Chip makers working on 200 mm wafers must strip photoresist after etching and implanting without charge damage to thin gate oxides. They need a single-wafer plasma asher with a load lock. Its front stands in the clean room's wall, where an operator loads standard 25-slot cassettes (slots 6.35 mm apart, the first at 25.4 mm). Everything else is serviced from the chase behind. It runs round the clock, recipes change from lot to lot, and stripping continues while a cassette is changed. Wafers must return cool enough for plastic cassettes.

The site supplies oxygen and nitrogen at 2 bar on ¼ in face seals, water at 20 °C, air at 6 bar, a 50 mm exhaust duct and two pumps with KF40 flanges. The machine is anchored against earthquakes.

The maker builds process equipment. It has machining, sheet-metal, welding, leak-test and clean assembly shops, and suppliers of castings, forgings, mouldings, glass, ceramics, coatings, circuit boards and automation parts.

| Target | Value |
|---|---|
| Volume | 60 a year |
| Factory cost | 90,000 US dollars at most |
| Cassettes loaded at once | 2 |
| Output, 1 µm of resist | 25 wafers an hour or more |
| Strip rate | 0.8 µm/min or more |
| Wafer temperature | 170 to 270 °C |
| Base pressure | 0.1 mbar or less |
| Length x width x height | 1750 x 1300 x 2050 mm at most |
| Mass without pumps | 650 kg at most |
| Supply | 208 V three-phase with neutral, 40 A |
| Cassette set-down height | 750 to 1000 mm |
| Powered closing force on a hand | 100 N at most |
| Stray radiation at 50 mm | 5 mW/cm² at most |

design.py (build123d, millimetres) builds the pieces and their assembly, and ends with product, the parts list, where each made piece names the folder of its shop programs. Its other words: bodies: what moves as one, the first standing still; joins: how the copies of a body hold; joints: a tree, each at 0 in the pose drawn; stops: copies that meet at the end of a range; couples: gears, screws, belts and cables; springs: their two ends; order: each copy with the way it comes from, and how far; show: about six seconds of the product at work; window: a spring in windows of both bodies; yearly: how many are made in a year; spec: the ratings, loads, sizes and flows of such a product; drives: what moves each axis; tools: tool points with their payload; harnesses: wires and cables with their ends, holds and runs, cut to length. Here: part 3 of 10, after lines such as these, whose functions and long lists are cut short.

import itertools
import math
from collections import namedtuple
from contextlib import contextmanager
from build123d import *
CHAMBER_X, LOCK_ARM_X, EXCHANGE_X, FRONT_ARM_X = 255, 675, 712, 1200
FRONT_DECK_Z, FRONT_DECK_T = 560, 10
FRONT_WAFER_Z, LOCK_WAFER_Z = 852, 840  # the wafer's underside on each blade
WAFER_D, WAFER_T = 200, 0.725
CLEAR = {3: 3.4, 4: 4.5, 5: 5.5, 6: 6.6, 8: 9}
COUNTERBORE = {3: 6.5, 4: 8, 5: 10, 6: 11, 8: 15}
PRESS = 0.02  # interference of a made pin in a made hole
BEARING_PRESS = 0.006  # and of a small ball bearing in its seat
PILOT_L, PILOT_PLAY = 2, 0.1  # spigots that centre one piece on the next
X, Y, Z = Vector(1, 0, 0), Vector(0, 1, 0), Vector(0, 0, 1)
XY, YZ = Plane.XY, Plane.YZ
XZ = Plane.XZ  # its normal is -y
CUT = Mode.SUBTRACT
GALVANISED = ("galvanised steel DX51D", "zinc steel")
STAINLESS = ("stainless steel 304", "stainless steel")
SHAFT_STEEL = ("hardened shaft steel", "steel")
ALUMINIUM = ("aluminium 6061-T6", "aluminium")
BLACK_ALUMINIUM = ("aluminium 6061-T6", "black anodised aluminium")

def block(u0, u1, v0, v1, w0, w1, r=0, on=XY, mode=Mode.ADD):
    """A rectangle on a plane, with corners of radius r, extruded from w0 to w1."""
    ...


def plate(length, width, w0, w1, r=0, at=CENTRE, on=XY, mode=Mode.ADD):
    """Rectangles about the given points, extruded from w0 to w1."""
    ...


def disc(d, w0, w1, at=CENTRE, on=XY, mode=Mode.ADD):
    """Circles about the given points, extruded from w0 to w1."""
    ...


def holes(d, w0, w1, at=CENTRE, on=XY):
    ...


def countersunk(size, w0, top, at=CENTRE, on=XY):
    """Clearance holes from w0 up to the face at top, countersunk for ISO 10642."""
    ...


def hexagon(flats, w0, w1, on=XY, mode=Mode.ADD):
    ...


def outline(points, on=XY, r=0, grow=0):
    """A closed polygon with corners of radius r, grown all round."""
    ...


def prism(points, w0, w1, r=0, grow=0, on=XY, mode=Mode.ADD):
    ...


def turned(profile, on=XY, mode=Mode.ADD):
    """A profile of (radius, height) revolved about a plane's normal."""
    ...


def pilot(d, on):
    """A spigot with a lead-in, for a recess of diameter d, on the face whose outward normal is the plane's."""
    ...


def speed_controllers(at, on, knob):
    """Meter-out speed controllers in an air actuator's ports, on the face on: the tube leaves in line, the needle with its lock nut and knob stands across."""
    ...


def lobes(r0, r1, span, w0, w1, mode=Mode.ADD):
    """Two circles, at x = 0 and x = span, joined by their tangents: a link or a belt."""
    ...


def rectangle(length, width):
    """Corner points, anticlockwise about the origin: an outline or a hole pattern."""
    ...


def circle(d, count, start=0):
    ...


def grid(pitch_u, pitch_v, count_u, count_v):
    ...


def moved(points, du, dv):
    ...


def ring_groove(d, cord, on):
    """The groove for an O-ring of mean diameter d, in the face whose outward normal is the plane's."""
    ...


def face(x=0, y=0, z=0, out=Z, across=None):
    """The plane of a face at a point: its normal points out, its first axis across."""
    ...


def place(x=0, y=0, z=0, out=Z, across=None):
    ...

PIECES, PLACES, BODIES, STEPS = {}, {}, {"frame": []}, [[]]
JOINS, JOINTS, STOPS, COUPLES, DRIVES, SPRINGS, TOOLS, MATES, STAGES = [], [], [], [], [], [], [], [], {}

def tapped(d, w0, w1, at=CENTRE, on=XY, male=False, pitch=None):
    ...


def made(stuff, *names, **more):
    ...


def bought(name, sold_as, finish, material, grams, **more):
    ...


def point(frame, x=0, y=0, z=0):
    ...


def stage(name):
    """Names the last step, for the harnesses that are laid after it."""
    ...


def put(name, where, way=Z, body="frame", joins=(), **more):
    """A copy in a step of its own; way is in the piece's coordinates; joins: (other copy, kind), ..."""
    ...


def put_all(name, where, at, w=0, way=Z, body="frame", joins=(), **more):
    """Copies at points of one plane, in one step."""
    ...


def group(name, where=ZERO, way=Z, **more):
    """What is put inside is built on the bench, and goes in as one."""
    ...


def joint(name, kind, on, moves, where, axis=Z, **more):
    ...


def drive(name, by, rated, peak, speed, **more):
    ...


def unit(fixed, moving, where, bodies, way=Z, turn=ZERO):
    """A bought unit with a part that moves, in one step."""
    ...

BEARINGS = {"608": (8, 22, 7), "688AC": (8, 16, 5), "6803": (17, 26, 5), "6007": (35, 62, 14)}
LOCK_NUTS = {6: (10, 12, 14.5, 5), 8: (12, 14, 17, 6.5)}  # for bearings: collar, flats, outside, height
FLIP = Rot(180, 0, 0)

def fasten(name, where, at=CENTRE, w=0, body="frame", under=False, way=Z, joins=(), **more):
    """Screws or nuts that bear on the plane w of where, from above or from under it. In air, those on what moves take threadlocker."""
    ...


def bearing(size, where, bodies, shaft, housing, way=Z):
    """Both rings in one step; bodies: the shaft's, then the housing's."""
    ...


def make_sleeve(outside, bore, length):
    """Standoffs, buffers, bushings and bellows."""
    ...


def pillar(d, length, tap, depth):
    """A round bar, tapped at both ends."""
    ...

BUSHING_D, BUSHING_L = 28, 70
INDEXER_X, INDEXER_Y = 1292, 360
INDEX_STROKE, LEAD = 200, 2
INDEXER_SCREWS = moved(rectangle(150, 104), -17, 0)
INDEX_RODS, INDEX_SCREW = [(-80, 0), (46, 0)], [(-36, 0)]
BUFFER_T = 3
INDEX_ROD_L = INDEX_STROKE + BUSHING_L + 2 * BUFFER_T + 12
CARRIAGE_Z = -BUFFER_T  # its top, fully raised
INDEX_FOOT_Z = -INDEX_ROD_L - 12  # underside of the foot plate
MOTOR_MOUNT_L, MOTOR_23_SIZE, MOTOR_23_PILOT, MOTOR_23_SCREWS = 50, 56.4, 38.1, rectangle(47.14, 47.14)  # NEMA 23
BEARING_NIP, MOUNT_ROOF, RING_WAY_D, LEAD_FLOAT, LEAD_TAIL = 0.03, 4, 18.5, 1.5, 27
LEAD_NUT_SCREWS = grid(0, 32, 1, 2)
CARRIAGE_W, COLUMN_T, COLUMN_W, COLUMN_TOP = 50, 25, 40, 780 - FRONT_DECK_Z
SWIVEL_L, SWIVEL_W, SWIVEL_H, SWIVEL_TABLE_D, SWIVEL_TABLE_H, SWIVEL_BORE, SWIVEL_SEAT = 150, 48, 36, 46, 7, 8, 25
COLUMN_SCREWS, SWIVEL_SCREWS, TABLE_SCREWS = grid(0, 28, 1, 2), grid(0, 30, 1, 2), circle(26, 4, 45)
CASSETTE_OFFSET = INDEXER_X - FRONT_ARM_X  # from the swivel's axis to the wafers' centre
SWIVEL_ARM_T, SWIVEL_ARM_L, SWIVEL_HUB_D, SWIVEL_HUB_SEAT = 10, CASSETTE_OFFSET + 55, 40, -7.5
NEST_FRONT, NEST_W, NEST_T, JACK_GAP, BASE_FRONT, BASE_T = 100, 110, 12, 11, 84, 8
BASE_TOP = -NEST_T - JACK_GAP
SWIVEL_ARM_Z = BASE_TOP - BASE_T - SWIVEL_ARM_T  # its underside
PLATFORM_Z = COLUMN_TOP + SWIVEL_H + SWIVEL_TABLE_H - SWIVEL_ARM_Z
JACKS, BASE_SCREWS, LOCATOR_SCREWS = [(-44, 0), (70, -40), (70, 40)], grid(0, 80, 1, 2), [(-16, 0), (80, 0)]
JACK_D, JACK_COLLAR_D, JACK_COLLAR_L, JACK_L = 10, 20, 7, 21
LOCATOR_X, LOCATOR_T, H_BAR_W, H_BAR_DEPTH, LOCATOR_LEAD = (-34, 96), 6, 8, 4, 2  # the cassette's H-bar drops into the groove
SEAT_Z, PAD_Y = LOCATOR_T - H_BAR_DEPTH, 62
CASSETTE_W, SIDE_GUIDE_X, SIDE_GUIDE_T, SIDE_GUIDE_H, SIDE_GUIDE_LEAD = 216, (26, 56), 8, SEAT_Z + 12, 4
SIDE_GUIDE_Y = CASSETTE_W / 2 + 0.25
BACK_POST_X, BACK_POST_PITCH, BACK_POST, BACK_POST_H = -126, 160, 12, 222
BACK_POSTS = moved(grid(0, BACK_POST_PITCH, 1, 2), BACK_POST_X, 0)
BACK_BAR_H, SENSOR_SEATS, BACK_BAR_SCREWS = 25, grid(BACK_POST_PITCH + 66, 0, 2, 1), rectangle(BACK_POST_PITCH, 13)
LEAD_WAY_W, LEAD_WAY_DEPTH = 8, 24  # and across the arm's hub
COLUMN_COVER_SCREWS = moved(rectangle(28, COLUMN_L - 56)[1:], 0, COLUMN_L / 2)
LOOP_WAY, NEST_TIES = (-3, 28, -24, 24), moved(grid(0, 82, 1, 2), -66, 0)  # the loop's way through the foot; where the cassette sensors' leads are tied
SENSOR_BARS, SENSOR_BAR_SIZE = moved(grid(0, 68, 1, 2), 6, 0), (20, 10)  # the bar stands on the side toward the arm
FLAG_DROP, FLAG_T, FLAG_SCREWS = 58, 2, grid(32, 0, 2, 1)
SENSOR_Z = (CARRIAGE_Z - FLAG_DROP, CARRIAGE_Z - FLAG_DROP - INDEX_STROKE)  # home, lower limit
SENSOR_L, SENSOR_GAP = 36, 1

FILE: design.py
def make_sensor_bar():
    with BuildPart() as part:
        plate(*SENSOR_BAR_SIZE, -INDEX_ROD_L, 0)
        holes(4, -12, 0)
        holes(4, -INDEX_ROD_L, 12 - INDEX_ROD_L)
        holes(8, -10, 10, [(0, z) for z in SENSOR_Z], XZ)
    return part.part


def make_sensor_flag():
    with BuildPart() as part:
        plate(42, 10, 0, FLAG_T, 2)
        holes(CLEAR[3], 0, FLAG_T, FLAG_SCREWS)
    return part.part


def make_proximity_sensor(d=8, length=SENSOR_L):
    """A threaded barrel that looks along -z."""
    r = d / 2
    with BuildPart() as part:
        turned([(0, 0), (r, 0), (r, length - 6), (r - 1, length - 6), (r - 1.5, length), (0, length)])
    return part.part


def make_lead_screw():
    """z = 0 is the underside of the fixed bearing."""
    width, top, journal = BEARINGS["608"][2], -INDEX_FOOT_Z, (8 - SLIDING) / 2
    with BuildPart() as part:
        turned([(0, -LEAD_TAIL), (4, -LEAD_TAIL), (4, width), (6, width), (6, top - LEAD_FLOAT), (journal, top - LEAD_FLOAT), (journal, top + width), (0, top + width)])
    return part.part


def make_lead_nut():
    with BuildPart() as part:
        disc(22, 0, 25)
        plate(22, 42, -5, 0, 6)
        disc(4, 10, 18, [(0, -2.5)], YZ)  # grease nipple
        holes(12.2, -5, 25)
        holes(CLEAR[4], -5, 0, LEAD_NUT_SCREWS)
    return part.part


def make_index_motor():
    with BuildPart() as part:
        plate(MOTOR_23_SIZE, MOTOR_23_SIZE, -56, 0, 4)
        plate(12, 12, -56, -5, 0, MOTOR_23_SCREWS, mode=CUT)
        disc(MOTOR_23_PILOT, 0, 1.6)
        holes(5.2, -5, 0, MOTOR_23_SCREWS)
        holes(8.1, -40, 2)
    return part.part


def make_shaft_end(d, inside, outside):
    """The output shaft of a bought motor, whose face is z = 0."""
    with BuildPart() as part:
        disc(d, -inside, outside)
    return part.part


def make_motor_mount():
    with BuildPart() as part:
        plate(MOTOR_23_SIZE + 1.6, MOTOR_23_SIZE + 1.6, 0, MOTOR_MOUNT_L, 5)
        holes(MOTOR_23_PILOT + PILOT_PLAY, 0, MOTOR_MOUNT_L - MOUNT_ROOF)
        holes(RING_WAY_D, 0, MOTOR_MOUNT_L)
        holes(CLEAR[5], 0, MOTOR_MOUNT_L, MOTOR_23_SCREWS)
        holes(10, 0, -MOTOR_23_SIZE, [(0, 12), (0, 31)], YZ)  # ways for the key to the coupling's screws
    return part.part


def make_swivel_case():
    rear = face(-SWIVEL_L / 2, 0, SWIVEL_H / 2, -X)
    with BuildPart() as part:
        plate(SWIVEL_L, SWIVEL_W, 0, SWIVEL_H, 4)
        for u, _ in grid(26, 0, 2, 1):
            absorber, needle = (rear.shift_origin(rear.from_local_coords((u, v))) for v in (-6, 11))
            disc(12, 0, 28, on=absorber)  # a shock absorber, whose body is the stop
            hexagon(17, 0, 4, absorber)
            turned([(0, 0), (4, 0), (4, 3), (2, 3), (2, 6), (3.5, 6), (3.5, 11), (0, 11)], needle)  # a speed controller
        holes(20.1, 10, SWIVEL_H)
        holes(SWIVEL_BORE, 0, 10)
        holes(CLEAR[5], 0, SWIVEL_H, SWIVEL_SCREWS)
        holes(9, SWIVEL_SEAT, SWIVEL_H, SWIVEL_SCREWS)
    return part.part


def make_swivel_table():
    top = SWIVEL_H + SWIVEL_TABLE_H
    with BuildPart() as part:
        disc(20, 10, top)
        disc(SWIVEL_TABLE_D, SWIVEL_H + 0.3, top)
        holes(SWIVEL_BORE, 10, top)
        holes(4, SWIVEL_H, top, TABLE_SCREWS)
        holes(9, SWIVEL_H, top, SWIVEL_SCREWS + [(v, u) for u, v in SWIVEL_SCREWS])  # the case's screws pass at either stop
    return part.part


def make_swivel_arm():
    """It reaches along +y."""
    r, low = SWIVEL_HUB_D / 2, SWIVEL_ARM_Z
    with BuildPart() as part:
        block(-r, r, 0, SWIVEL_ARM_L, low, low + SWIVEL_ARM_T)
        fillet(part.edges().filter_by(Axis.Z).group_by(Axis.Y)[-1], 8)
        disc(SWIVEL_HUB_D, low, 0)
        plate(SWIVEL_HUB_D, LEAD_WAY_W, -LEAD_WAY_DEPTH, 0, mode=CUT)
        holes(LEAD_WAY_W, low, 0)
        holes(CLEAR[4], low, 0, TABLE_SCREWS)
        holes(COUNTERBORE[4], SWIVEL_HUB_SEAT, 0, TABLE_SCREWS)
        countersunk(5, -SWIVEL_ARM_T, 0, BASE_SCREWS, face(0, CASSETTE_OFFSET, low, -Z))
    return part.part


def make_nest_base():
    back, wide = BACK_POST_X - BACK_POST / 2, (BACK_POST_PITCH + BACK_POST) / 2 + 2
    half = [(back, -wide), (back + 24, -wide), (back + 48, -NEST_W / 2), (BASE_FRONT, -NEST_W / 2)]
    with BuildPart() as part:
        prism(half + [(x, -y) for x, y in half[::-1]], -BASE_T, 0, 2)
        holes(5, -BASE_T, 0, BASE_SCREWS)
        holes(CLEAR[5], -BASE_T, 0, JACKS + BACK_POSTS + [spot for at in NEST_TIES for spot in moved(grid(12, 0, 2, 1), *at)])
    return part.part


def make_nest_jack():
    """Turned by its knurled collar; the screw from below locks it."""
    r, collar = JACK_D / 2, JACK_COLLAR_L
    with BuildPart() as part:
        turned([(0, 0), (JACK_COLLAR_D / 2, 0), (JACK_COLLAR_D / 2, collar), (r - 0.8, collar), (r - 0.8, collar + 2.5), (r, collar + 2.5), (r, JACK_L - 0.6), (r - 0.6, JACK_L), (0, JACK_L)])
        holes(5, 0, 12)
    return part.part


def make_cassette_nest():
    (x0, x1), side, tip = SIDE_GUIDE_X, NEST_W / 2, SIDE_GUIDE_Y + SIDE_GUIDE_T
    half = [(-x1, -tip), (-x0, -tip), (-x0, -side), (x0, -side), (x0, -tip), (x1, -tip), (x1, -side), (NEST_FRONT, -side)]
    flank = [(PAD_Y, 0), (PAD_Y, SEAT_Z), (SIDE_GUIDE_Y, SEAT_Z), (SIDE_GUIDE_Y, SIDE_GUIDE_H - SIDE_GUIDE_LEAD), (SIDE_GUIDE_Y + SIDE_GUIDE_LEAD, SIDE_GUIDE_H)]
    with BuildPart() as part:
        prism(half + [(x, -y) for x, y in half[::-1]], -NEST_T, SIDE_GUIDE_H, 5.5)
        prism(flank + [(-y, z) for y, z in flank[::-1]], -x1, NEST_FRONT, on=YZ, mode=CUT)
        holes(JACK_D, -NEST_T, 0, JACKS)
        holes(4, -NEST_T, 0, LOCATOR_SCREWS)
    return part.part


def make_locator():
    floor, w = LOCATOR_T - H_BAR_DEPTH, H_BAR_W / 2
    flank = [(w, floor), (w, LOCATOR_T - LOCATOR_LEAD), (w + LOCATOR_LEAD, LOCATOR_T)]
    with BuildPart() as part:
        block(*LOCATOR_X, -NEST_W / 2, NEST_W / 2, 0, LOCATOR_T, 2)
        prism(flank + [(-x, z) for x, z in flank[::-1]], -NEST_W, NEST_W, on=XZ, mode=CUT)
        countersunk(4, 0, LOCATOR_T, LOCATOR_SCREWS)
    return part.part


def make_back_post():
    with BuildPart() as part:
        plate(BACK_POST, BACK_POST, 0, BACK_POST_H)
        holes(5, 0, 14)
        holes(3, -BACK_POST, BACK_POST, moved(grid(0, 13, 1, 2), 0, BACK_POST_H - BACK_BAR_H / 2), YZ)
    return part.part


def make_back_bar():
    with BuildPart() as part:
        plate(BACK_POST_PITCH + 86, BACK_BAR_H, 0, 4, 3)
        holes(CLEAR[3], 0, 4, BACK_BAR_SCREWS)
        holes(8, 0, 4, SENSOR_SEATS)
    return part.part


def make_cassette_sensor():
    with BuildPart() as part:
        plate(20, 28, 0, 10, 4)
        disc(8, -8, 0)
    return part.part


made(ALUMINIUM, "Indexer plate", "Indexer foot", "Carriage", "Column", "Motor mount", "Nest base", "Back post")
made(ALUMINIUM, "Sensor bar", threads=tapped(8, -5, 5, [(0, z) for z in SENSOR_Z], XZ, pitch=1))
made(STAINLESS, "Column cover")

made(GALVANISED, "Sensor flag")
made(BLACK_ALUMINIUM, "Back bar", "Swivel arm")
made(BLACK_ALUMINIUM, "Cassette nest", threads=tapped(JACK_D, -NEST_T, 0, JACKS, pitch=1))
made(STAINLESS, "Nest jack", threads=tapped(JACK_D, JACK_COLLAR_L + 2.5, JACK_L, male=True, pitch=1))
made(SHAFT_STEEL, "Indexer rod")
made(("acetal (POM)", "white plastic"), "Locator")
LEAD_SET, STEPPER_23 = "lead screw Tr12x2 with ends machined for a fixed and a floating bearing, and flanged nut", "stepper motor NEMA 23, 24 V 2.8 A, 1.2 N m"
SWIVEL = ("air rotary table actuator, bore 25, 90 deg, 2.4 N m, hollow shaft, cross-roller bearing for 15 N m of tilt, "
          "two hydraulic shock absorbers for 0.3 J, meter-out speed controllers and reed switches")
bought("Lead screw", LEAD_SET, "stainless steel", "stainless steel 304", 230, threads=tapped(8, 1.5, -8, male=True, pitch=1))
bought("Lock nut M8x1", "bearing lock nut M8x1 with locking insert", "stainless steel", "stainless steel 304", 6, threads=tapped(8, 0, LOCK_NUTS[8][3], pitch=1))
bought("Lead nut", LEAD_SET, "bronze", "bronze CuSn12", 80)
bought("Index motor", STEPPER_23, "black paint", "steel", 690)
bought("Index motor shaft", STEPPER_23, "steel", "steel", 25)
bought("Coupling", "clamp-type beam coupling 8 x 8, 25 x 30", "aluminium", "aluminium", 30)
bought("Upper buffer", "buffer ring 26 x 15.5 x 3", "black rubber", "rubber PU", 1)
bought("Lower buffer", "buffer ring 26 x 15.5 x 15", "black rubber", "rubber PU", 6)
bought("Swivel case", SWIVEL, "black anodised aluminium", "aluminium", 780)
bought("Swivel table", SWIVEL, "blackened steel", "steel", 130, threads=tapped(4, SWIVEL_H + SWIVEL_TABLE_H, SWIVEL_H, TABLE_SCREWS))
bought("Cassette sensor", "reflective sensor with M8 stud, 24 V 0.5 W", "black plastic", "PBT-GF30", 15, threads=tapped(8, 0, -8, male=True))
bought("Proximity sensor", "inductive proximity sensor M8x1, range 2, 24 V 0.3 W", "stainless steel", "stainless steel 304", 12, threads=tapped(8, 0, SENSOR_L - 6, male=True, pitch=1))
bought("Wafer sensor", "photoelectric sensor M8x1 with background suppression, 24 V 0.5 W", "stainless steel", "stainless steel 304", 12, threads=tapped(8, 0, SENSOR_L - 6, male=True, pitch=1))


def fit_platform(body, seat, side):
    """seat: under the wafers' centre, the cassette's mouth along +x; gives the copy that it stands on."""
    hub, under = seat * Pos(0, side * CASSETTE_OFFSET) * Rot(0, 0, 90 + 90 * side), BASE_TOP - BASE_T
    with group(f"{body} platform", path=[[0, 0, 50], [0, -side * 70, 0], [0, 0, 1400]]):
        put("Cassette nest", seat, body=body)
        put_all("Nest jack", seat, JACKS, BASE_TOP, -Z, body)
        put("Nest base", seat * Pos(0, 0, BASE_TOP), -Z, body)
        put_all("Back post", seat, BACK_POSTS, BASE_TOP, body=body)
        fasten("Cap screw M5x16", seat, JACKS + BACK_POSTS, under, body, under=True)
        put("Swivel arm", hub, -Z, body)
        fasten("Flat screw M5x20", seat, BASE_SCREWS, SWIVEL_ARM_Z, body, under=True)
        bar = seat * place(BACK_POST_X + BACK_POST / 2, 0, BASE_TOP + BACK_POST_H - BACK_BAR_H / 2, X)
        put("Back bar", bar, body=body)
        fasten("Button screw M3x12", bar, BACK_BAR_SCREWS, 4, body)
        put_all("Cassette sensor", bar, SENSOR_SEATS, 4, body=body)
        locator = put("Locator", seat, body=body)
        fasten("Flat screw M4x16", seat, LOCATOR_SCREWS, LOCATOR_T, body)
        stage(f"{body} platform")
    fasten("Cap screw M4x40", hub, TABLE_SCREWS, SWIVEL_HUB_SEAT, body)
    return locator


def fit_column_covers():
    for lift, side, column in zip(("left indexer", "right indexer"), (-1, 1), PLACES["Column"]):
        cover = column * place(COLUMN_T / 2, out=X)
        put("Column cover", cover, body=lift, path=[[10, 0, 0], [0, side * 400, 0]])
        fasten("Button screw M3x6", cover, COLUMN_COVER_SCREWS, 1, lift)


def fit_indexer(name, side, turned_in):
    """turned_in: how far the platform stands turned from the operator toward the arm."""
    base = Pos(INDEXER_X, side * INDEXER_Y, FRONT_DECK_Z)
    lift, screw, swivel = (f"{name} {word}" for word in ("indexer", "screw", "swivel"))
    axis = base * Pos(*INDEX_SCREW[0])
    bar_at = SENSOR_BARS[side < 0]
    flank = base * place(bar_at[0], -side * CARRIAGE_W / 2, 0, Y * -side, X * side)
    with group(lift):
        top = put("Indexer plate", base)
        bearing("608", axis, (screw, "frame"), None, top, -Z)
        rods = put_all("Indexer rod", base, INDEX_RODS, -INDEX_ROD_L, -Z)
        fasten("Cap screw M6x25", base, INDEX_RODS, 12)
        upper = [put("Upper buffer", base * Pos(*at, -BUFFER_T), -Z, joins=[(rod, "press")]) for at, rod in zip(INDEX_RODS, rods)]
        low = CARRIAGE_Z - BUSHING_L
        with group(f"{name} carriage", way=-Z):
            carriage = put("Carriage", base * Pos(0, 0, CARRIAGE_Z), body=lift)
            bushings = put_all("Ball bushing", base, INDEX_RODS, low, body=lift, joins=[(carriage, "press")])
            nut = put("Lead nut", axis * Pos(0, 0, low), -Z, lift)
            fasten("Button screw M4x12", axis, LEAD_NUT_SCREWS, low - 5, lift, under=True)
            put("Column", base * Pos(0, 0, CARRIAGE_Z), body=lift)
            fasten("Cap screw M6x40", base, COLUMN_SCREWS, CARRIAGE_Z - 28, lift, under=True)
            flag = flank * Pos(0, SENSOR_Z[0])
            put("Sensor flag", flag, body=lift)
            fasten("Button screw M3x8", flag, FLAG_SCREWS, FLAG_T, lift)
        put("Sensor bar", base * Pos(*bar_at), -Z)
        fasten("Cap screw M4x20", base, [bar_at], 12)
        fixed_end = axis * Pos(0, 0, INDEX_FOOT_Z)
        spindle = put("Lead screw", fixed_end, -Z, screw)
        lower = [put("Lower buffer", base * Pos(*at, -INDEX_ROD_L), -Z, joins=[(rod, "press")]) for at, rod in zip(INDEX_RODS, rods)]
        with group(f"{name} indexer foot", way=-Z):
            foot = put("Indexer foot", base * Pos(0, 0, INDEX_FOOT_Z))
            bearing("608", fixed_end, (screw, "frame"), spindle, foot, -Z)
        fasten("Cap screw M6x25", base, INDEX_RODS, INDEX_FOOT_Z, under=True)
        fasten("Cap screw M4x20", base, [bar_at], INDEX_FOOT_Z, under=True)
        put("Lock nut M8x1", fixed_end * FLIP, body=screw)
        motor_z = INDEX_FOOT_Z - MOTOR_MOUNT_L
        put("Motor mount", axis * Pos(0, 0, motor_z), -Z)
        coupling = put("Coupling", axis * Pos(0, 0, motor_z + 7), -Z, screw, [(spindle, "clamp")])
        motor = unit("Index motor", "Index motor shaft", axis * Pos(0, 0, motor_z), ("frame", screw), -Z)
        JOINS.append([coupling, motor[1], "clamp"])
        fasten("Cap screw M5x65", axis, MOTOR_23_SCREWS, motor_z - 5, under=True)
    fasten("Cap screw M6x20", base, INDEXER_SCREWS, 12)
    sensors = [(0, z) for z in SENSOR_Z]
    put_all("Proximity sensor", flank, sensors, FLAG_T + SENSOR_GAP, travel=60)
    fasten("Thin nut M8x1", flank, sensors, abs(bar_at[1]) + (SENSOR_BAR_SIZE[1] - CARRIAGE_W) / 2)
    head, turn = base * Pos(0, 0, COLUMN_TOP), Rot(0, 0, -side * turned_in)
    actuator = unit("Swivel case", "Swivel table", head, (lift, swivel), turn=turn)
    fasten("Cap screw M5x35", head, SWIVEL_SCREWS, SWIVEL_SEAT, lift)
    seat = base * Pos(0, 0, PLATFORM_Z) * turn * Pos(0, -side * CASSETTE_OFFSET)
    carrier = fit_platform(swivel, seat, side)
    joint(lift, "slide", "frame", lift, base * Pos(*INDEX_RODS[0], low), -Z, range=[0, INDEX_STROKE])
    joint(screw, "hinge", "frame", screw, axis)
    joint(swivel, "hinge", lift, swivel, head * Pos(0, 0, SWIVEL_H), Z * -side, range=[-turned_in, 90 - turned_in])
    STOPS.extend({"joint": lift, "at": end, "between": [bushings[0], buffers[0]]} for end, buffers in ((0, upper), (INDEX_STROKE, lower)))
    COUPLES.append({"follows": screw, "drive": lift, "ratio": 360 / LEAD, "between": [spindle, nut], "unit": True})
    drive(lift, motor, 600, 1000, 25)  # 0.7 N m at speed, lead 2, 27 % efficient
    drive(swivel, actuator, 2, 2.4, 90)  # bore 25 at 6 bar, on a pinion of radius 8
    TOOLS.append({"on": carrier, "at": point(seat, 0, 0, 100), "payload_kg": 2.2})  # a full 200 mm cassette


# ================================================================ wafer arms; z = 0 is the top of the drive's flange
LINK = 150
ARM_FLANGE_D, ARM_FLANGE_T, HOUSING_D, HOUSING_L = 146, 12, 112, 30
ARM_SCREWS, ARM_SEAL_D = circle(130, 6, 30), 83
HOLLOW_TABLE_SCREWS, HUB_SCREWS, SHAFT_SCREWS, ELBOW_SCREWS, BLADE_SCREWS = rectangle(68, 68), circle(52, 4), circle(10, 3), circle(22, 3), circle(24, 3)
TABLE_Z, RING_Z, HUB_Z = -55, -58, -96  # undersides of the rotary table, its ring and the hub
SPINDLE_END, SPINDLE_FLAT, COLLAR_END = -70, 15, -90
SLIDING = 0.02  # play of a ground or finely turned seat that slides together
SPINDLE_D, SPINDLE_TAIL_D, REACH_SHAFT_D = 35, 32, 17  # the tail and its flat pass the seal's lip without touching it
TABLE_PILOT_D, TABLE_BORE, MAIN_BEARING_Z = 70, 36, PILOT_L - HOUSING_L  # the rotary table is centred in the housing, and the hub in the table
REACH_MOTOR_L, TONGUE_L, TONGUE_Y = 82, 110, -5  # the motor's cables are tied to a tongue, on its axis
HOME_FLAG_R, HOME_GAP, HOME_SENSOR_L = 15, 0.6, 20  # the reach shaft's set screw stands proud, and faces a sensor in the hub when the blade is drawn in
# The elbow pulley cannot turn on the upper arm: it is driven onto the post's hexagon, and two lugs under the post lie in a groove along the arm.
# The post slides in that groove to tension the belt. With the hexagon half a tooth off the grooves, the blade lies in line with the stretched arm
ELBOW_SPIGOT, ELBOW_HEX, HEX_PRESS, ELBOW_CLOCK, POST_LUG_W, POST_LUG_H, POST_FOOT_D = 11.5, 7, 0.02, 30, 3, 1.2, 10.4
UPPER_Z, UPPER_H, UPPER_FLOOR, UPPER_LID = 62, 16, 3, 4
FORE_Z, FORE_H, FORE_FLOOR, FORE_LID = 84, 15, 4, 3
BLADE_Z, PADDLE_T, BLADE_W = 103, 2, 70
# The wafer lies on a ledge at each end of its pocket, clear of the paddle between them; 45 degree ramps lead it in
BLADE_TIP, BLADE_LEDGE, BLADE_RELIEF, BLADE_RAMP_Z = 105, 3, 0.2, 2.3
FRONT_POCKET, LOCK_POCKET, FRONT_LIP = WAFER_D + 1.4, WAFER_D + 0.6, 2.5
# Timing belts HTD 3M, 2:1 and 1:2, keep the blade on a straight line
BELT_PITCH, BELT_W, BELT_BACK, PITCH_LINE = 3, 6, 1.2, 0.38
TOOTH_GAP, TOOTH_DEPTH, TEETH_L, PULLEY_RIM = 2, 1.25, 9, 1  # each pulley has one rim, on opposite sides of the belt
SHOULDER_TEETH, HUB_TEETH, ELBOW_TEETH, WRIST_TEETH = 66, 33, 18, 36
SHOULDER_R, LINK_R, SPINDLE_WAY_D = 38, 22, 68
# Each post takes up 1 either way in its belt's length, and its screw then locks it; the wrist's is tapped off its axis, and is turned by its slot
POST_THROW, POST_SLOT = 0.5, 1.5
SEAT_688, SEAT_6803 = ((BEARINGS[size][1] - BEARING_PRESS) / 2 for size in ("688AC", "6803"))  # radii
# Elbow and wrist each run in a matched angular-contact pair, back to back. The spacer is as long as the shoulder between the outer rings,
# so the elbow's screw and the wrist's lock nut close the pair to its preload
WRIST_L, WRIST_POST_D, WRIST_SEAT = BLADE_Z - FORE_Z - FORE_FLOOR - 1, 8.004, 15.99  # the post is ground to k5
WRIST_SPACER_L = WRIST_L - 2 * BEARINGS["688AC"][2]
UPPER_LID_SCREWS, FORE_LID_SCREWS = [(48, 0), (118, 0)], [(36, 0), (118, 0)]
ARM_PLATE_Z = FRONT_WAFER_Z - PADDLE_T - BLADE_Z - ARM_FLANGE_T
# blade: wrist to wafer; shank: its thickness; home, reach: shoulder to wafer; facing: of the blade as drawn; turn: its range from there;
# clock: how far hub and shafts stand turned under the upper arm, so that the home sensor never passes the table's motor
FRONT_ARM = {"blade": 298, "shank": 6, "home": 108, "reach": FRONT_ARM_X - EXCHANGE_X, "facing": 180, "turn": [-100, 100], "clock": 0, "door": "outer door"}
LOCK_ARM = {"blade": 150, "shank": 5, "home": EXCHANGE_X - LOCK_ARM_X, "reach": LOCK_ARM_X - CHAMBER_X, "facing": 180, "turn": [-180, 0], "clock": 120, "door": "inner door"}


def shoulder_angle(arm, reach):
    """Of the upper arm, from square to the line of travel, with the wafer's centre at reach."""
    return math.degrees(math.asin((reach - arm["blade"]) / (2 * LINK)))


def stroke(arm, reach):
    return round(shoulder_angle(arm, reach) - shoulder_angle(arm, arm["home"]), 2)


def pulley_r(teeth):
    """Over the teeth."""
    return round(teeth * BELT_PITCH / math.tau - PITCH_LINE, 2)


def pulley_way(teeth):
    """The hole that clears a pulley's rim."""
    return round(2 * (pulley_r(teeth) + PULLEY_RIM) + 1.5)


def belt_grooves(teeth, w0):
    with BuildSketch(XY.offset(w0)) as sketch:
        with PolarLocations(pulley_r(teeth), teeth):
            SlotOverall(2 * TOOTH_DEPTH, TOOTH_GAP)
    extrude(sketch.sketch, TEETH_L, dir=Z, mode=CUT)


def make_arm_housing():
    with BuildPart() as part:
        disc(ARM_FLANGE_D, -ARM_FLANGE_T, 0)
        disc(HOUSING_D, -HOUSING_L, 0)
        pilot(SPINDLE_WAY_D, XY)
        # from the top: the shoulder against which the air presses the lip seal, then the seats of seal, bearing 6007 and rotary table
        turned([(0, PILOT_L), (19, PILOT_L), (19, -1), (23.5, -1), (23.5, -11), (27, -11), (27, MAIN_BEARING_Z + 14), (31, MAIN_BEARING_Z + 14), (31, MAIN_BEARING_Z),
                (TABLE_PILOT_D / 2, MAIN_BEARING_Z), (TABLE_PILOT_D / 2, -HOUSING_L), (0, -HOUSING_L)], mode=CUT)
        ring_groove(ARM_SEAL_D, 3, XY)
        holes(CLEAR[6], -ARM_FLANGE_T, 0, ARM_SCREWS)
        holes(5, -HOUSING_L, 13 - HOUSING_L, HOLLOW_TABLE_SCREWS)
    return part.part


def make_arm_spindle():
    """Turns the whole arm; its head is the shoulder pulley."""
    low, top, r = UPPER_Z + UPPER_FLOOR + 1, UPPER_Z + UPPER_H - 1, pulley_r(SHOULDER_TEETH)
    tail, journal = (SPINDLE_TAIL_D - SLIDING) / 2, SPINDLE_D / 2
    with BuildPart() as part:
        turned([(SEAT_6803, SPINDLE_END), (tail - 0.5, SPINDLE_END), (tail, SPINDLE_END + 1), (tail, -HOUSING_L - 5), (journal, -HOUSING_L), (journal, low),
                (r + PULLEY_RIM, low), (r + PULLEY_RIM, top - TEETH_L), (r, top - TEETH_L), (r, top),
                (14, top), (14, top - 6), (SEAT_6803, top - 6), (SEAT_6803, top - 12), (11, top - 12), (11, SPINDLE_END + 5), (SEAT_6803, SPINDLE_END + 5)])
        belt_grooves(SHOULDER_TEETH, top - TEETH_L)
        block(SPINDLE_FLAT, 20, -10, 10, SPINDLE_END + 2, RING_Z - 2, mode=CUT)  # flat for the set screw
    return part.part


def make_reach_shaft():
    """Ground. Only the lower bearing's seat is a press fit; the seal's land slides through both bearings."""
    top, seat, land = UPPER_Z + UPPER_H, REACH_SHAFT_D / 2, (REACH_SHAFT_D - 2 * SLIDING) / 2
    with BuildPart() as part:
        turned([(0, top), (land - 0.5, top), (land, top - 1), (land, SPINDLE_END + 5), (seat, SPINDLE_END + 5), (seat, SPINDLE_END),
                (9.8, SPINDLE_END), (9.8, SPINDLE_END - 1), (12, SPINDLE_END - 1), (12, COLLAR_END), (0, COLLAR_END)])
        holes(8, COLLAR_END, COLLAR_END + 16)
        holes(4, 0, 13, [(0, COLLAR_END + 8)], YZ.rotated((0, 0, 45)))
        holes(3, top - 8, top, SHAFT_SCREWS)
    return part.part


def make_arm_hub():
    side, bore, spigot = YZ.rotated((0, 0, 45)), SPINDLE_TAIL_D / 2, (TABLE_BORE - SLIDING) / 2
    with BuildPart() as part:
        turned([(bore, RING_Z + 2.5), (bore + 0.5, RING_Z + 3), (spigot - 0.5, RING_Z + 3), (spigot, RING_Z + 2.5), (spigot, RING_Z), (31, RING_Z), (31, HUB_Z),
                (HOME_FLAG_R + 1.5, HUB_Z), (HOME_FLAG_R + 1.5, SPINDLE_END - 4), (14, SPINDLE_END - 4), (14, SPINDLE_END), (bore, SPINDLE_END)])
        holes(CLEAR[4], HUB_Z, RING_Z, HUB_SCREWS)
        holes(5, 0, 32, [(0, RING_Z - 6)], side)
        holes(8, 0, 32, [(0, COLLAR_END + 8)], side)  # the key reaches the shaft's set screw here, before the home sensor goes in
    return part.part


def make_table_case():
    with BuildPart() as part:
        plate(85, 85, TABLE_Z, -HOUSING_L, 12)
        block(-80, 0, -21, 21, TABLE_Z, -HOUSING_L, 3)
        block(-80, -38, -21, 21, TABLE_Z - 50, TABLE_Z, 3)
        disc(TABLE_PILOT_D - SLIDING, -HOUSING_L, MAIN_BEARING_Z - 0.1)
        holes(62.1, TABLE_Z, -HOUSING_L - 1)
        holes(54, TABLE_Z, MAIN_BEARING_Z)
        holes(CLEAR[5], TABLE_Z, -HOUSING_L, HOLLOW_TABLE_SCREWS)
    return part.part


def make_table_ring():
    with BuildPart() as part:
        disc(62, RING_Z, -HOUSING_L - 1)
        holes(TABLE_BORE, RING_Z, -HOUSING_L)
        holes(4, RING_Z, RING_Z + 10, HUB_SCREWS)
    return part.part


def make_reach_motor():
    with BuildPart() as part:
        disc(62, -4, 0)
        disc(40, -40, -4)
        plate(42, 42, -REACH_MOTOR_L, -40, 5)
        block(-5, 5, TONGUE_Y - 2, TONGUE_Y, -REACH_MOTOR_L - TONGUE_L, -REACH_MOTOR_L)
        holes(CLEAR[4], -4, 0, HUB_SCREWS)
        holes(8.1, -25, 0)
    return part.part


def make_flatted_shaft(d, inside, outside):
    with BuildPart() as part:
        disc(d, -inside, outside)
        block(d / 2 - 1, d, -d, d, 4, outside, mode=CUT)
    return part.part


def make_upper_arm():
    with BuildPart() as part:
        lobes(SHOULDER_R, LINK_R, LINK, 0, UPPER_H)
        lobes(SHOULDER_R - 4, LINK_R - 4, LINK, UPPER_FLOOR, UPPER_H, CUT)
        block(40, 126, -8, 8, UPPER_FLOOR, UPPER_H, 7)  # the spine between the belt's runs
        holes(pulley_way(SHOULDER_TEETH), 0, UPPER_FLOOR)
        holes(3, UPPER_H - 8, UPPER_H, UPPER_LID_SCREWS)
        plate(POST_FOOT_D + 5, POST_LUG_W, UPPER_FLOOR - POST_LUG_H - 0.1, UPPER_FLOOR, 1.1, [(LINK, 0)], mode=CUT)
        countersunk(4, -UPPER_FLOOR, 0, grid(2 * POST_THROW, 0, 2, 1), face(LINK, out=-Z))  # the ends of a countersunk slot
        flank = [(1.12 * 4, 0), (CLEAR[4] / 2, 1.12 * 4 - CLEAR[4] / 2), (CLEAR[4] / 2, UPPER_FLOOR)]
        prism(flank + [(-y, z) for y, z in flank[::-1]], LINK - POST_THROW, LINK + POST_THROW, on=YZ, mode=CUT)
    return part.part


def make_upper_lid():
    with BuildPart() as part:
        lobes(SHOULDER_R, LINK_R, LINK, 0, UPPER_LID)
        holes(pulley_way(HUB_TEETH), 0, UPPER_LID, [(LINK, 0)])
        countersunk(3, 0, UPPER_LID, UPPER_LID_SCREWS + SHAFT_SCREWS)
    return part.part


def make_forearm():
    with BuildPart() as part:
        lobes(LINK_R, LINK_R, LINK, 0, FORE_H)
        lobes(LINK_R - 3, LINK_R - 3, LINK, FORE_FLOOR, FORE_H, CUT)
        block(30, 124, -5, 5, FORE_FLOOR, FORE_H, 4.5)
        holes(12, 0, FORE_FLOOR)
        countersunk(3, 0, FORE_FLOOR, ELBOW_SCREWS)
        holes(3, FORE_H - 9, FORE_H, FORE_LID_SCREWS)
        countersunk(4, -FORE_FLOOR, 0, [(LINK, -POST_THROW)], face(out=-Z))
    return part.part


def make_forearm_lid():
    with BuildPart() as part:
        lobes(LINK_R, LINK_R, LINK, 0, FORE_LID)
        holes(pulley_way(WRIST_TEETH), 0, FORE_LID, [(LINK, 0)])
        countersunk(3, 0, FORE_LID, FORE_LID_SCREWS)
    return part.part


def make_elbow_post():
    seat, foot = FORE_Z - UPPER_Z - UPPER_FLOOR, POST_FOOT_D / 2
    top = seat + ELBOW_SPIGOT
    with BuildPart() as part:
        plate(2 * POST_FOOT_D, POST_LUG_W - SLIDING, -POST_LUG_H, 0)
        disc(2 * POST_FOOT_D, 0, seat - 0.5)
        hexagon(ELBOW_HEX + HEX_PRESS, seat - 0.5, top)
        turned([(0, 0), (3, 0), (3, -POST_LUG_H), (foot, -POST_LUG_H), (foot, 1), (4, 1), (4, top - 0.7), (3.3, top), (0, top)], mode=Mode.INTERSECT)
        holes(4, 0, 10)
        holes(4, top - 10, top)
    return part.part


def make_elbow_spacer():
    """Between the inner rings, so that neither press nor screw loads the balls."""
    return make_sleeve(10, 8.1, FORE_Z - UPPER_Z - UPPER_FLOOR - 1 - 2 * BEARINGS["688AC"][2])


def make_wrist_post():
    """Its end is threaded M6x0.75 for the lock nut."""
    foot, seat, neck, top = POST_FOOT_D / 2, WRIST_POST_D / 2, WRIST_L - 0.3, 1 + WRIST_L + LOCK_NUTS[6][3]
    with BuildPart() as part:
        turned([(0, 0), (foot, 0), (foot, 1), (seat, 1), (seat, neck - 0.4), (seat - 0.2, neck), (2.45, neck), (2.45, neck + 1.3), (3, neck + 1.3), (3, top - 0.5), (2.5, top), (0, top)])
        holes(4, 0, 10, [(0, POST_THROW)])
        plate(10, POST_SLOT, top - POST_SLOT, top, mode=CUT)
    return part.part


def make_wrist_spacer():
    return make_sleeve(10, 8.1, WRIST_SPACER_L)


def make_elbow_hub():
    length, r = FORE_Z - UPPER_Z - UPPER_FLOOR - 1, pulley_r(HUB_TEETH)
    with BuildPart() as part:
        turned([(SEAT_688, 0), (r, 0), (r, TEETH_L), (r + PULLEY_RIM, TEETH_L), (r + PULLEY_RIM, length), (SEAT_688, length), (SEAT_688, length - 5), (7, length - 5), (7, 5), (SEAT_688, 5)])
        belt_grooves(HUB_TEETH, 0)
        holes(3, length - 8, length, ELBOW_SCREWS)
    return part.part


def elbow_pulley_blank():
    neck, top, r, bore, sink = FORE_FLOOR + 0.5, FORE_H - 0.5, pulley_r(ELBOW_TEETH), ELBOW_HEX / 2 - 0.1, 1.12 * 4
    with BuildPart() as part:
        turned([(bore, 0), (5.2, 0), (5.2, neck), (r + PULLEY_RIM, neck), (r + PULLEY_RIM, top - TEETH_L), (r, top - TEETH_L), (r, top), (sink, top), (bore, top - sink + bore)])
        belt_grooves(ELBOW_TEETH, top - TEETH_L)
    return part.part


def make_elbow_pulley():
    """Its screw clamps it on the inner rings."""
    with BuildPart() as part:
        add(elbow_pulley_blank())
        hexagon(ELBOW_HEX, 0, FORE_H, XY.rotated((0, 0, ELBOW_CLOCK)), CUT)
    return part.part


def make_wrist_pulley():
    r, seat, low = pulley_r(WRIST_TEETH), WRIST_SEAT / 2, BEARINGS["688AC"][2]
    high = low + WRIST_SPACER_L
    with BuildPart() as part:
        turned([(seat, 0), (r, 0), (r, TEETH_L), (r + PULLEY_RIM, TEETH_L), (r + PULLEY_RIM, WRIST_L), (seat, WRIST_L), (seat, high), (7, high), (7, low), (seat, low)])
        belt_grooves(WRIST_TEETH, 0)
        holes(3, WRIST_L - 8, WRIST_L, BLADE_SCREWS)
    return part.part


def make_belt(near_teeth, far_teeth):
    """Only the free runs have their teeth"""
    r0, r1 = pulley_r(near_teeth), pulley_r(far_teeth)
    slant = math.degrees(math.asin((r1 - r0) / LINK))
    with BuildPart() as part:
        lobes(r0 + BELT_BACK, r1 + BELT_BACK, LINK, 0, BELT_W)
        lobes(r0, r1, LINK, 0, BELT_W, CUT)
        for k in (-1, 1):
            disc(1.7, 0, BELT_W, [(u, k * (r0 - 0.3)) for u in range(9, LINK - 6, BELT_PITCH)], XY.rotated((0, 0, k * slant)))
    return part.part


def blade(arm, pocket):
    """End effector for 200 mm wafers, which it holds by the edge between a heel and a lip."""
    length, t = arm["blade"], arm["shank"]
    r, ledge, floor, tip = pocket / 2, WAFER_D / 2 - BLADE_LEDGE, PADDLE_T - BLADE_RELIEF, length + BLADE_TIP
    prism([(-20, -20), (length - 110, -BLADE_W / 2), (tip, -BLADE_W / 2), (tip, BLADE_W / 2), (length - 110, BLADE_W / 2), (-20, 20)], 0, t, 10)
    turned([(0, floor), (ledge, floor), (ledge, PADDLE_T), (r, PADDLE_T), (r, BLADE_RAMP_Z), (r + t - BLADE_RAMP_Z, t), (0, t)], face(length, across=Y), CUT)
    countersunk(3, 0, t, BLADE_SCREWS)
    holes(LOCK_NUTS[6][2] + 1, 0, t)


def make_front_blade():
    """Its lip is low enough to pass between the wafers of a cassette."""
    length = FRONT_ARM["blade"]
    with BuildPart() as part:
        blade(FRONT_ARM, FRONT_POCKET)
        block(length, length + BLADE_TIP, -BLADE_W, BLADE_W, FRONT_LIP, FRONT_ARM["shank"], mode=CUT)
    return part.part


def make_lock_blade():
    with BuildPart() as part:
        blade(LOCK_ARM, LOCK_POCKET)
        holes(16, 0, LOCK_ARM["shank"], [(LOCK_ARM["blade"] - LOCK_ARM["home"], 0)])  # the wafer sensor looks through here when the blade is empty
    return part.part


made(ALUMINIUM, "Arm hub", threads=tapped(8, HOME_FLAG_R + 1, 31, [(0, COLLAR_END + 8)], YZ.rotated((0, 0, 45)), pitch=1))
made(ALUMINIUM, "Arm housing", "Upper arm", "Upper lid", "Forearm", "Forearm lid", "Elbow hub", "Wrist pulley", "Front blade", "Lock blade")
made(STAINLESS, "Arm spindle", "Reach shaft", "Elbow post", "Elbow pulley", "Elbow spacer", "Wrist spacer")
made(STAINLESS, "Wrist post", threads=tapped(6, 1 + WRIST_L, 1 + WRIST_L + LOCK_NUTS[6][3], male=True, pitch=0.75))
MATCHED_BEARING = "angular-contact ball bearing 8 x 16 x 5, 25 deg, stainless, one of a pair matched for 40 N of preload"
bought("Bearing 688AC inner ring", MATCHED_BEARING, "stainless steel", "stainless steel 440C", 1.2)
bought("Bearing 688AC outer ring", MATCHED_BEARING, "stainless steel", "stainless steel 440C", 2.6)
bought("Lock nut M6x0.75", "bearing lock nut M6x0.75 with locking insert", "stainless steel", "stainless steel 304", 4, threads=tapped(6, 0, LOCK_NUTS[6][3], pitch=0.75))
HOLLOW_TABLE, GEAR_STEPPER = "hollow rotary table actuator 85, 18:1, stepper motor 24 V 2 A, home sensor", "geared stepper motor NEMA 17, 50:1, 24 V 1.5 A, with encoder and cable bracket"
bought("Table case", HOLLOW_TABLE, "black anodised aluminium", "aluminium", 900)
bought("Table ring", HOLLOW_TABLE, "steel", "steel", 350, threads=tapped(4, RING_Z, RING_Z + 10, HUB_SCREWS))
bought("Reach motor", GEAR_STEPPER, "black paint", "steel", 600)
bought("Reach motor shaft", GEAR_STEPPER, "steel", "steel", 17)
bought("Home sensor", "short inductive proximity sensor M8x1, range 2, 24 V 0.3 W", "stainless steel", "stainless steel 304", 7, threads=tapped(8, 0, HOME_SENSOR_L - 6, male=True, pitch=1))
# Lip seals are 0.3 larger than their seats, and are drawn as fitted
bought("Spindle seal", "vacuum lip seal 35 x 47 x 7, FKM", "black rubber", "rubber FKM", 8)
bought("Shaft seal", "vacuum lip seal 17 x 28 x 6, FKM", "black rubber", "rubber FKM", 4)
bought("Upper belt", "timing belt HTD 450-3M-6, polyurethane with aramid cords", "black rubber", "rubber PU", 7)
bought("Forearm belt", "timing belt HTD 381-3M-6, polyurethane with aramid cords", "black rubber", "rubber PU", 6)


def arm_frames(mount, arm):
    """Turret, upper arm, forearm and blade as drawn, each with x along it and z = 0 on the flange."""
    angle = shoulder_angle(arm, arm["home"])
    turret = mount * Rot(0, 0, arm["facing"])
    upper = turret * Rot(0, 0, 90 - angle)
    fore = upper * Pos(LINK, 0) * Rot(0, 0, 2 * angle - 180)
    return turret, upper, fore, fore * Pos(LINK, 0) * Rot(0, 0, 90 - angle)


def fit_arm_drive(name, mount, arm):
    turn, reach = f"{name} turn", f"{name} reach"
    turret, upper, _, _ = arm_frames(mount, arm)
    upper *= Rot(0, 0, arm["clock"])
    top = UPPER_Z + UPPER_H - 1
    housing = put("Arm housing", mount)
    put("Spindle seal", mount * Pos(0, 0, -8), -Z, joins=[(housing, "press")])
    main = bearing("6007", mount * Pos(0, 0, MAIN_BEARING_Z), (turn, "frame"), None, housing, -Z)
    spindle = put("Arm spindle", upper * Rot(0, 0, 45), Z, turn, [(main[0], "press")])
    with group(f"{name} reach shaft", way=-Z):  # a sleeve on the outer ring presses it home
        shaft = put("Reach shaft", upper, body=reach)
        bearing("6803", mount * Pos(0, 0, SPINDLE_END), (reach, turn), shaft, spindle)
    ring, _ = bearing("6803", mount * Pos(0, 0, top - 12), (reach, turn), None, spindle)
    JOINS.append([ring, shaft, "glue"])  # retaining compound, on the air side of the seal
    put("Shaft seal", mount * Pos(0, 0, top - 6), Z, turn, [(spindle, "press")])
    table = unit("Table case", "Table ring", mount, ("frame", turn), -Z, mount.inverse() * upper)
    fasten("Cap screw M5x35", mount, HOLLOW_TABLE_SCREWS, TABLE_Z, under=True)
    put("Arm hub", upper, -Z, turn)
    motor = unit("Reach motor", "Reach motor shaft", upper * Pos(0, 0, HUB_Z), (turn, reach), -Z, Rot(0, 0, 45))
    fasten("Cap screw M4x50", upper, HUB_SCREWS, HUB_Z - 4, turn, under=True)
    side = upper * Rot(0, 0, 45) * place(out=X)
    fasten("Set screw M5x12", side, [(0, RING_Z - 6)], SPINDLE_FLAT + 12, turn)
    fasten("Set screw M4x12", side, [(0, COLLAR_END + 8)], HOME_FLAG_R, reach)
    put("Home sensor", side * Pos(0, COLLAR_END + 8, HOME_FLAG_R + HOME_GAP), body=turn, travel=40)
    joint(turn, "hinge", "frame", turn, turret * Pos(0, 0, -23), range=arm["turn"], **({"after": {"left swivel": 90}} if arm is FRONT_ARM else {}))
    joint(reach, "hinge", turn, reach, turret * Pos(0, 0, top - 10), -Z, range=[0, stroke(arm, arm["reach"])], after={arm["door"]: 90})
    drive(turn, table, 2.8, 4, 180)
    drive(reach, motor, 3, 6, 90)
    return spindle

def fit_arm_links(name, mount, arm, spindle):
    reach, elbow, wrist = (f"{name} {word}" for word in ("reach", "elbow", "wrist"))
    _, upper, fore, hand = arm_frames(mount, arm)
    screw = "Vented flat screw" if arm is LOCK_ARM else "Flat screw"  # in the lock the bearings run in PFPE grease
    floor = UPPER_Z + UPPER_FLOOR
    with group(f"{name} upper arm"):
        put("Upper arm", upper * Pos(0, 0, UPPER_Z), body=reach)
        post = put("Elbow post", upper * Pos(LINK, 0, floor), body=reach)
        fasten(f"{screw} M4x10", upper, [(LINK, 0)], UPPER_Z, reach, under=True)
    upper_belt = put("Upper belt", upper * Pos(0, 0, floor + 3.5), body=reach)
    with group(f"{name} elbow hub"):
        hub = put("Elbow hub", fore * Pos(0, 0, floor + 1), body=elbow)
        bearing("688AC", fore * Pos(0, 0, floor + 1), (reach, elbow), post, hub, -Z)
        put("Elbow spacer", fore * Pos(0, 0, floor + 6), body=reach)
        bearing("688AC", fore * Pos(0, 0, FORE_Z - 5), (reach, elbow), post, hub)
    put("Upper lid", upper * Pos(0, 0, UPPER_Z + UPPER_H), body=reach)
    fasten(f"{screw} M3x10", upper, UPPER_LID_SCREWS + SHAFT_SCREWS, UPPER_Z + UPPER_H + UPPER_LID, reach)
    floor = FORE_Z + FORE_FLOOR
    with group(f"{name} forearm"):
        put("Forearm", fore * Pos(0, 0, FORE_Z), body=elbow)
        wrist_post = put("Wrist post", fore * Pos(LINK, 0, floor), body=elbow)
        fasten(f"{screw} M4x10", fore, [(LINK, POST_THROW)], FORE_Z, elbow, under=True)
    fasten(f"{screw} M3x10", fore, ELBOW_SCREWS, floor, elbow)
    fixed = put("Elbow pulley", upper * Pos(LINK, 0, FORE_Z) * Rot(0, 0, -ELBOW_CLOCK), body=reach, joins=[(post, "press")])
    fasten(f"{screw} M4x10", upper, [(LINK, 0)], FORE_Z + FORE_H - 0.5, reach)
    fore_belt = put("Forearm belt", fore * Pos(0, 0, floor + 2.5), body=elbow)
    with group(f"{name} wrist pulley"):
        pulley = put("Wrist pulley", hand * Pos(0, 0, floor + 1), body=wrist)
        bearing("688AC", hand * Pos(0, 0, floor + 1), (elbow, wrist), wrist_post, pulley, -Z)
        put("Wrist spacer", hand * Pos(0, 0, floor + 6), body=elbow)
        bearing("688AC", hand * Pos(0, 0, BLADE_Z - 5), (elbow, wrist), wrist_post, pulley)
    put("Lock nut M6x0.75", hand * Pos(0, 0, BLADE_Z), body=elbow)
    put("Forearm lid", fore * Pos(0, 0, FORE_Z + FORE_H), body=elbow)
    fasten(f"{screw} M3x10", fore, FORE_LID_SCREWS, FORE_Z + FORE_H + FORE_LID, elbow)
    paddle = put(f"{name.capitalize()} blade", hand * Pos(0, 0, BLADE_Z), body=wrist)
    fasten(f"{screw} M3x{2 * arm['shank']}", hand, BLADE_SCREWS, BLADE_Z + arm["shank"], wrist)
    elbow_swing = stroke(arm, arm["reach"]) * SHOULDER_TEETH / HUB_TEETH
    joint(elbow, "hinge", reach, elbow, fore * Pos(0, 0, FORE_Z - 9), range=[0, elbow_swing])
    joint(wrist, "hinge", elbow, wrist, hand * Pos(0, 0, floor + 6), -Z, range=[0, elbow_swing * ELBOW_TEETH / WRIST_TEETH])
    COUPLES.append({"follows": elbow, "drive": reach, "ratio": SHOULDER_TEETH / HUB_TEETH, "between": [hub, spindle], "belt": upper_belt})
    COUPLES.append({"follows": wrist, "drive": elbow, "ratio": ELBOW_TEETH / WRIST_TEETH, "between": [pulley, fixed], "belt": fore_belt})
    TOOLS.append({"on": paddle, "at": point(hand, arm["blade"], 0, BLADE_Z + PADDLE_T), "payload_kg": 0.055})


# ================================================================ pin lifts; z = 0 is the chamber's underside
LONG_LIFT, SHORT_LIFT = {"stroke": 65, "bellows": 110, "top": 26}, {"stroke": 20, "bellows": 44, "top": 60}
BELLOWS_D, BELLOWS_BORE, BELLOWS_PITCH = 32, 18, 1  # the pitch of the folds, with the lift down
BUSH_D, BUSH_BORE, BUSH_L, ROD_WAY_D = 14, 10.1, 8, 12  # the bush is caught between the flange's shoulder and the vessel's floor
LIFT_FLANGE_D, LIFT_FLANGE_T, LIFT_SEAL_D, LIFT_FOOT_T, LIFT_GAP = 70, 10, 33, 12, 6
LIFT_SCREWS, LIFT_PILLARS, CYLINDER_SCREWS = rectangle(24, 53), grid(56, 0, 2, 1), rectangle(28, 28)[::2]
PIN_CIRCLE, PIN_D, PIN_L, PIN_SEAT, SPIDER_T = 160, 4, 32, 4, 5
PIN_ANGLES = (90, 230, 310)
PINS = [circle(PIN_CIRCLE, 1, angle)[0] for angle in PIN_ANGLES]
TENON_W, TENON_L, TENON_SEAT = 7, 2, 1.5  # two flats on the rod keep the spider from turning
SPIDER_ROD, CHAMBER_ROD = (PIN_CIRCLE / 2, 0), (124, 124)
HOOP_D, HOOP_BORE, TRIPOD_R, TRIPOD_W, TRIPOD_T, TRIPOD_SEAT, TRIPOD_CORNER_R = 252, 224, 119, 12, 3, 2, 4
ROD_LOCK_L = 18


def make_lift_flange():
    with BuildPart() as part:
        disc(LIFT_FLANGE_D, -LIFT_FLANGE_T, 0)
        holes(ROD_WAY_D, -LIFT_FLANGE_T, 0)
        holes(BUSH_D, -BUSH_L, 0)
        ring_groove(LIFT_SEAL_D, 3, XY)
        holes(CLEAR[5], -LIFT_FLANGE_T, 0, LIFT_SCREWS)
        countersunk(5, -LIFT_FLANGE_T, 0, LIFT_PILLARS)
    return part.part


def make_lift_bush():
    return make_sleeve(BUSH_D + 2 * PRESS, BUSH_BORE, BUSH_L)


def lift_rod(lift):
    shoulder, top = -LIFT_FLANGE_T - lift["bellows"], lift["top"] + TENON_SEAT
    with BuildPart() as part:
        turned([(0, top), (5, top), (5, shoulder), (16, shoulder), (16, shoulder - LIFT_FOOT_T), (0, shoulder - LIFT_FOOT_T)])
        plate(5, 10, top - TENON_L, top, 0, grid(TENON_W + 5, 0, 2, 1), mode=CUT)
        holes(6, shoulder - LIFT_FOOT_T, shoulder - 2)
        holes(4, top - 12, top)
    return part.part


def make_long_lift_rod():
    return lift_rod(LONG_LIFT)


def make_short_lift_rod():
    return lift_rod(SHORT_LIFT)


def make_long_bellows():
    return make_sleeve(BELLOWS_D, BELLOWS_BORE, LONG_LIFT["bellows"])


def make_short_bellows():
    return make_sleeve(BELLOWS_D, BELLOWS_BORE, SHORT_LIFT["bellows"])


def make_long_lift_pillar():
    return pillar(10, LONG_LIFT["bellows"] + LIFT_FOOT_T + LIFT_GAP, 5, 14)


def make_short_lift_pillar():
    return pillar(10, SHORT_LIFT["bellows"] + LIFT_FOOT_T + LIFT_GAP, 5, 14)


def make_cylinder_plate():
    with BuildPart() as part:
        plate(LIFT_FLANGE_D, 40, -8, 0, 3)
        holes(14, -8, 0)
        holes(CLEAR[5], -8, 0, LIFT_PILLARS)
        countersunk(4, -8, 0, CYLINDER_SCREWS)
    return part.part


def cylinder_ends(lift):
    return -12, -lift["stroke"] - 20


def rod_lock_port(lift):
    """Air holds the lock open; without air it grips the rod against the 50 N with which the atmosphere pushes on the bellows."""
    return -lift["stroke"] - 32 - ROD_LOCK_L / 2


def make_cylinder_barrel(lift):
    with BuildPart() as part:
        plate(40, 40, -lift["stroke"] - 32 - ROD_LOCK_L, 0, 3)
        disc(9, 20, 30, [(0, rod_lock_port(lift))], XZ)
        plate(6, 18, 20, 24, 1, [(8, z) for z in cylinder_ends(lift)], XZ)  # reed switches
        speed_controllers([(-8, z) for z in cylinder_ends(lift)], XZ.offset(20), -X)
        holes(25, -lift["stroke"] - 24, -14)
        holes(12.1, -14, 0)
        holes(4, -10, 0, CYLINDER_SCREWS)
    return part.part


def make_cylinder_rod(lift):
    low, shoulder = -lift["stroke"] - 24, 8 + LIFT_GAP
    with BuildPart() as part:
        turned([(0, low), (12.45, low), (12.45, low + 10), (6, low + 10), (6, shoulder), (3, shoulder), (3, shoulder + 7), (0, shoulder + 7)])
    return part.part


def rod_seat(rod):
    plate(TENON_W + 0.05, 14, 0, TENON_SEAT, 3, [rod], mode=CUT)
    countersunk(4, 0, SPIDER_T, [rod])


def make_lock_spider():
    """An open ring that carries three pins clear of the arm."""
    r = PIN_CIRCLE / 2
    with BuildPart() as part:
        revolve(outline([(r - 10, 0), (r + 10, 0), (r + 10, SPIDER_T), (r - 10, SPIDER_T)], XZ.rotated((0, 0, -137))), Axis.Z, 234)
        holes(PIN_D + 0.1, SPIDER_T - PIN_SEAT, SPIDER_T, PINS)
        rod_seat(SPIDER_ROD)
    return part.part


def make_chamber_spider():
    x, y = CHAMBER_ROD
    with BuildPart() as part:
        disc(HOOP_D, 0, SPIDER_T)
        block(0, math.hypot(x, y) + 11, -15, 15, 0, SPIDER_T, 14, XY.rotated((0, 0, math.degrees(math.atan2(y, x)))))
        holes(HOOP_BORE, 0, SPIDER_T)
        for angle in PIN_ANGLES:
            block(0, TRIPOD_R + 0.4, -TRIPOD_W / 2 - 0.2, TRIPOD_W / 2 + 0.2, SPIDER_T - TRIPOD_SEAT, SPIDER_T, TRIPOD_CORNER_R, XY.rotated((0, 0, angle)), CUT)
        rod_seat(CHAMBER_ROD)
    return part.part


def tripod_corners():
    corners = []
    for angle, following in zip(PIN_ANGLES, (*PIN_ANGLES[1:], PIN_ANGLES[0] + 360)):
        half = (following - angle) / 2
        corners += [tuple(point(Rot(0, 0, angle), TRIPOD_R, k * TRIPOD_W / 2)[:2]) for k in (-1, 1)]
        corners += circle(TRIPOD_W / math.sin(math.radians(half)), 1, angle + half)
    return corners


def make_tripod():
    with BuildPart() as part:
        prism(tripod_corners(), 0, TRIPOD_T, TRIPOD_CORNER_R)
        holes(PIN_D, 0, TRIPOD_T, PINS)
    return part.part


def make_lift_pin():
    return make_sleeve(PIN_D, 0, PIN_L)
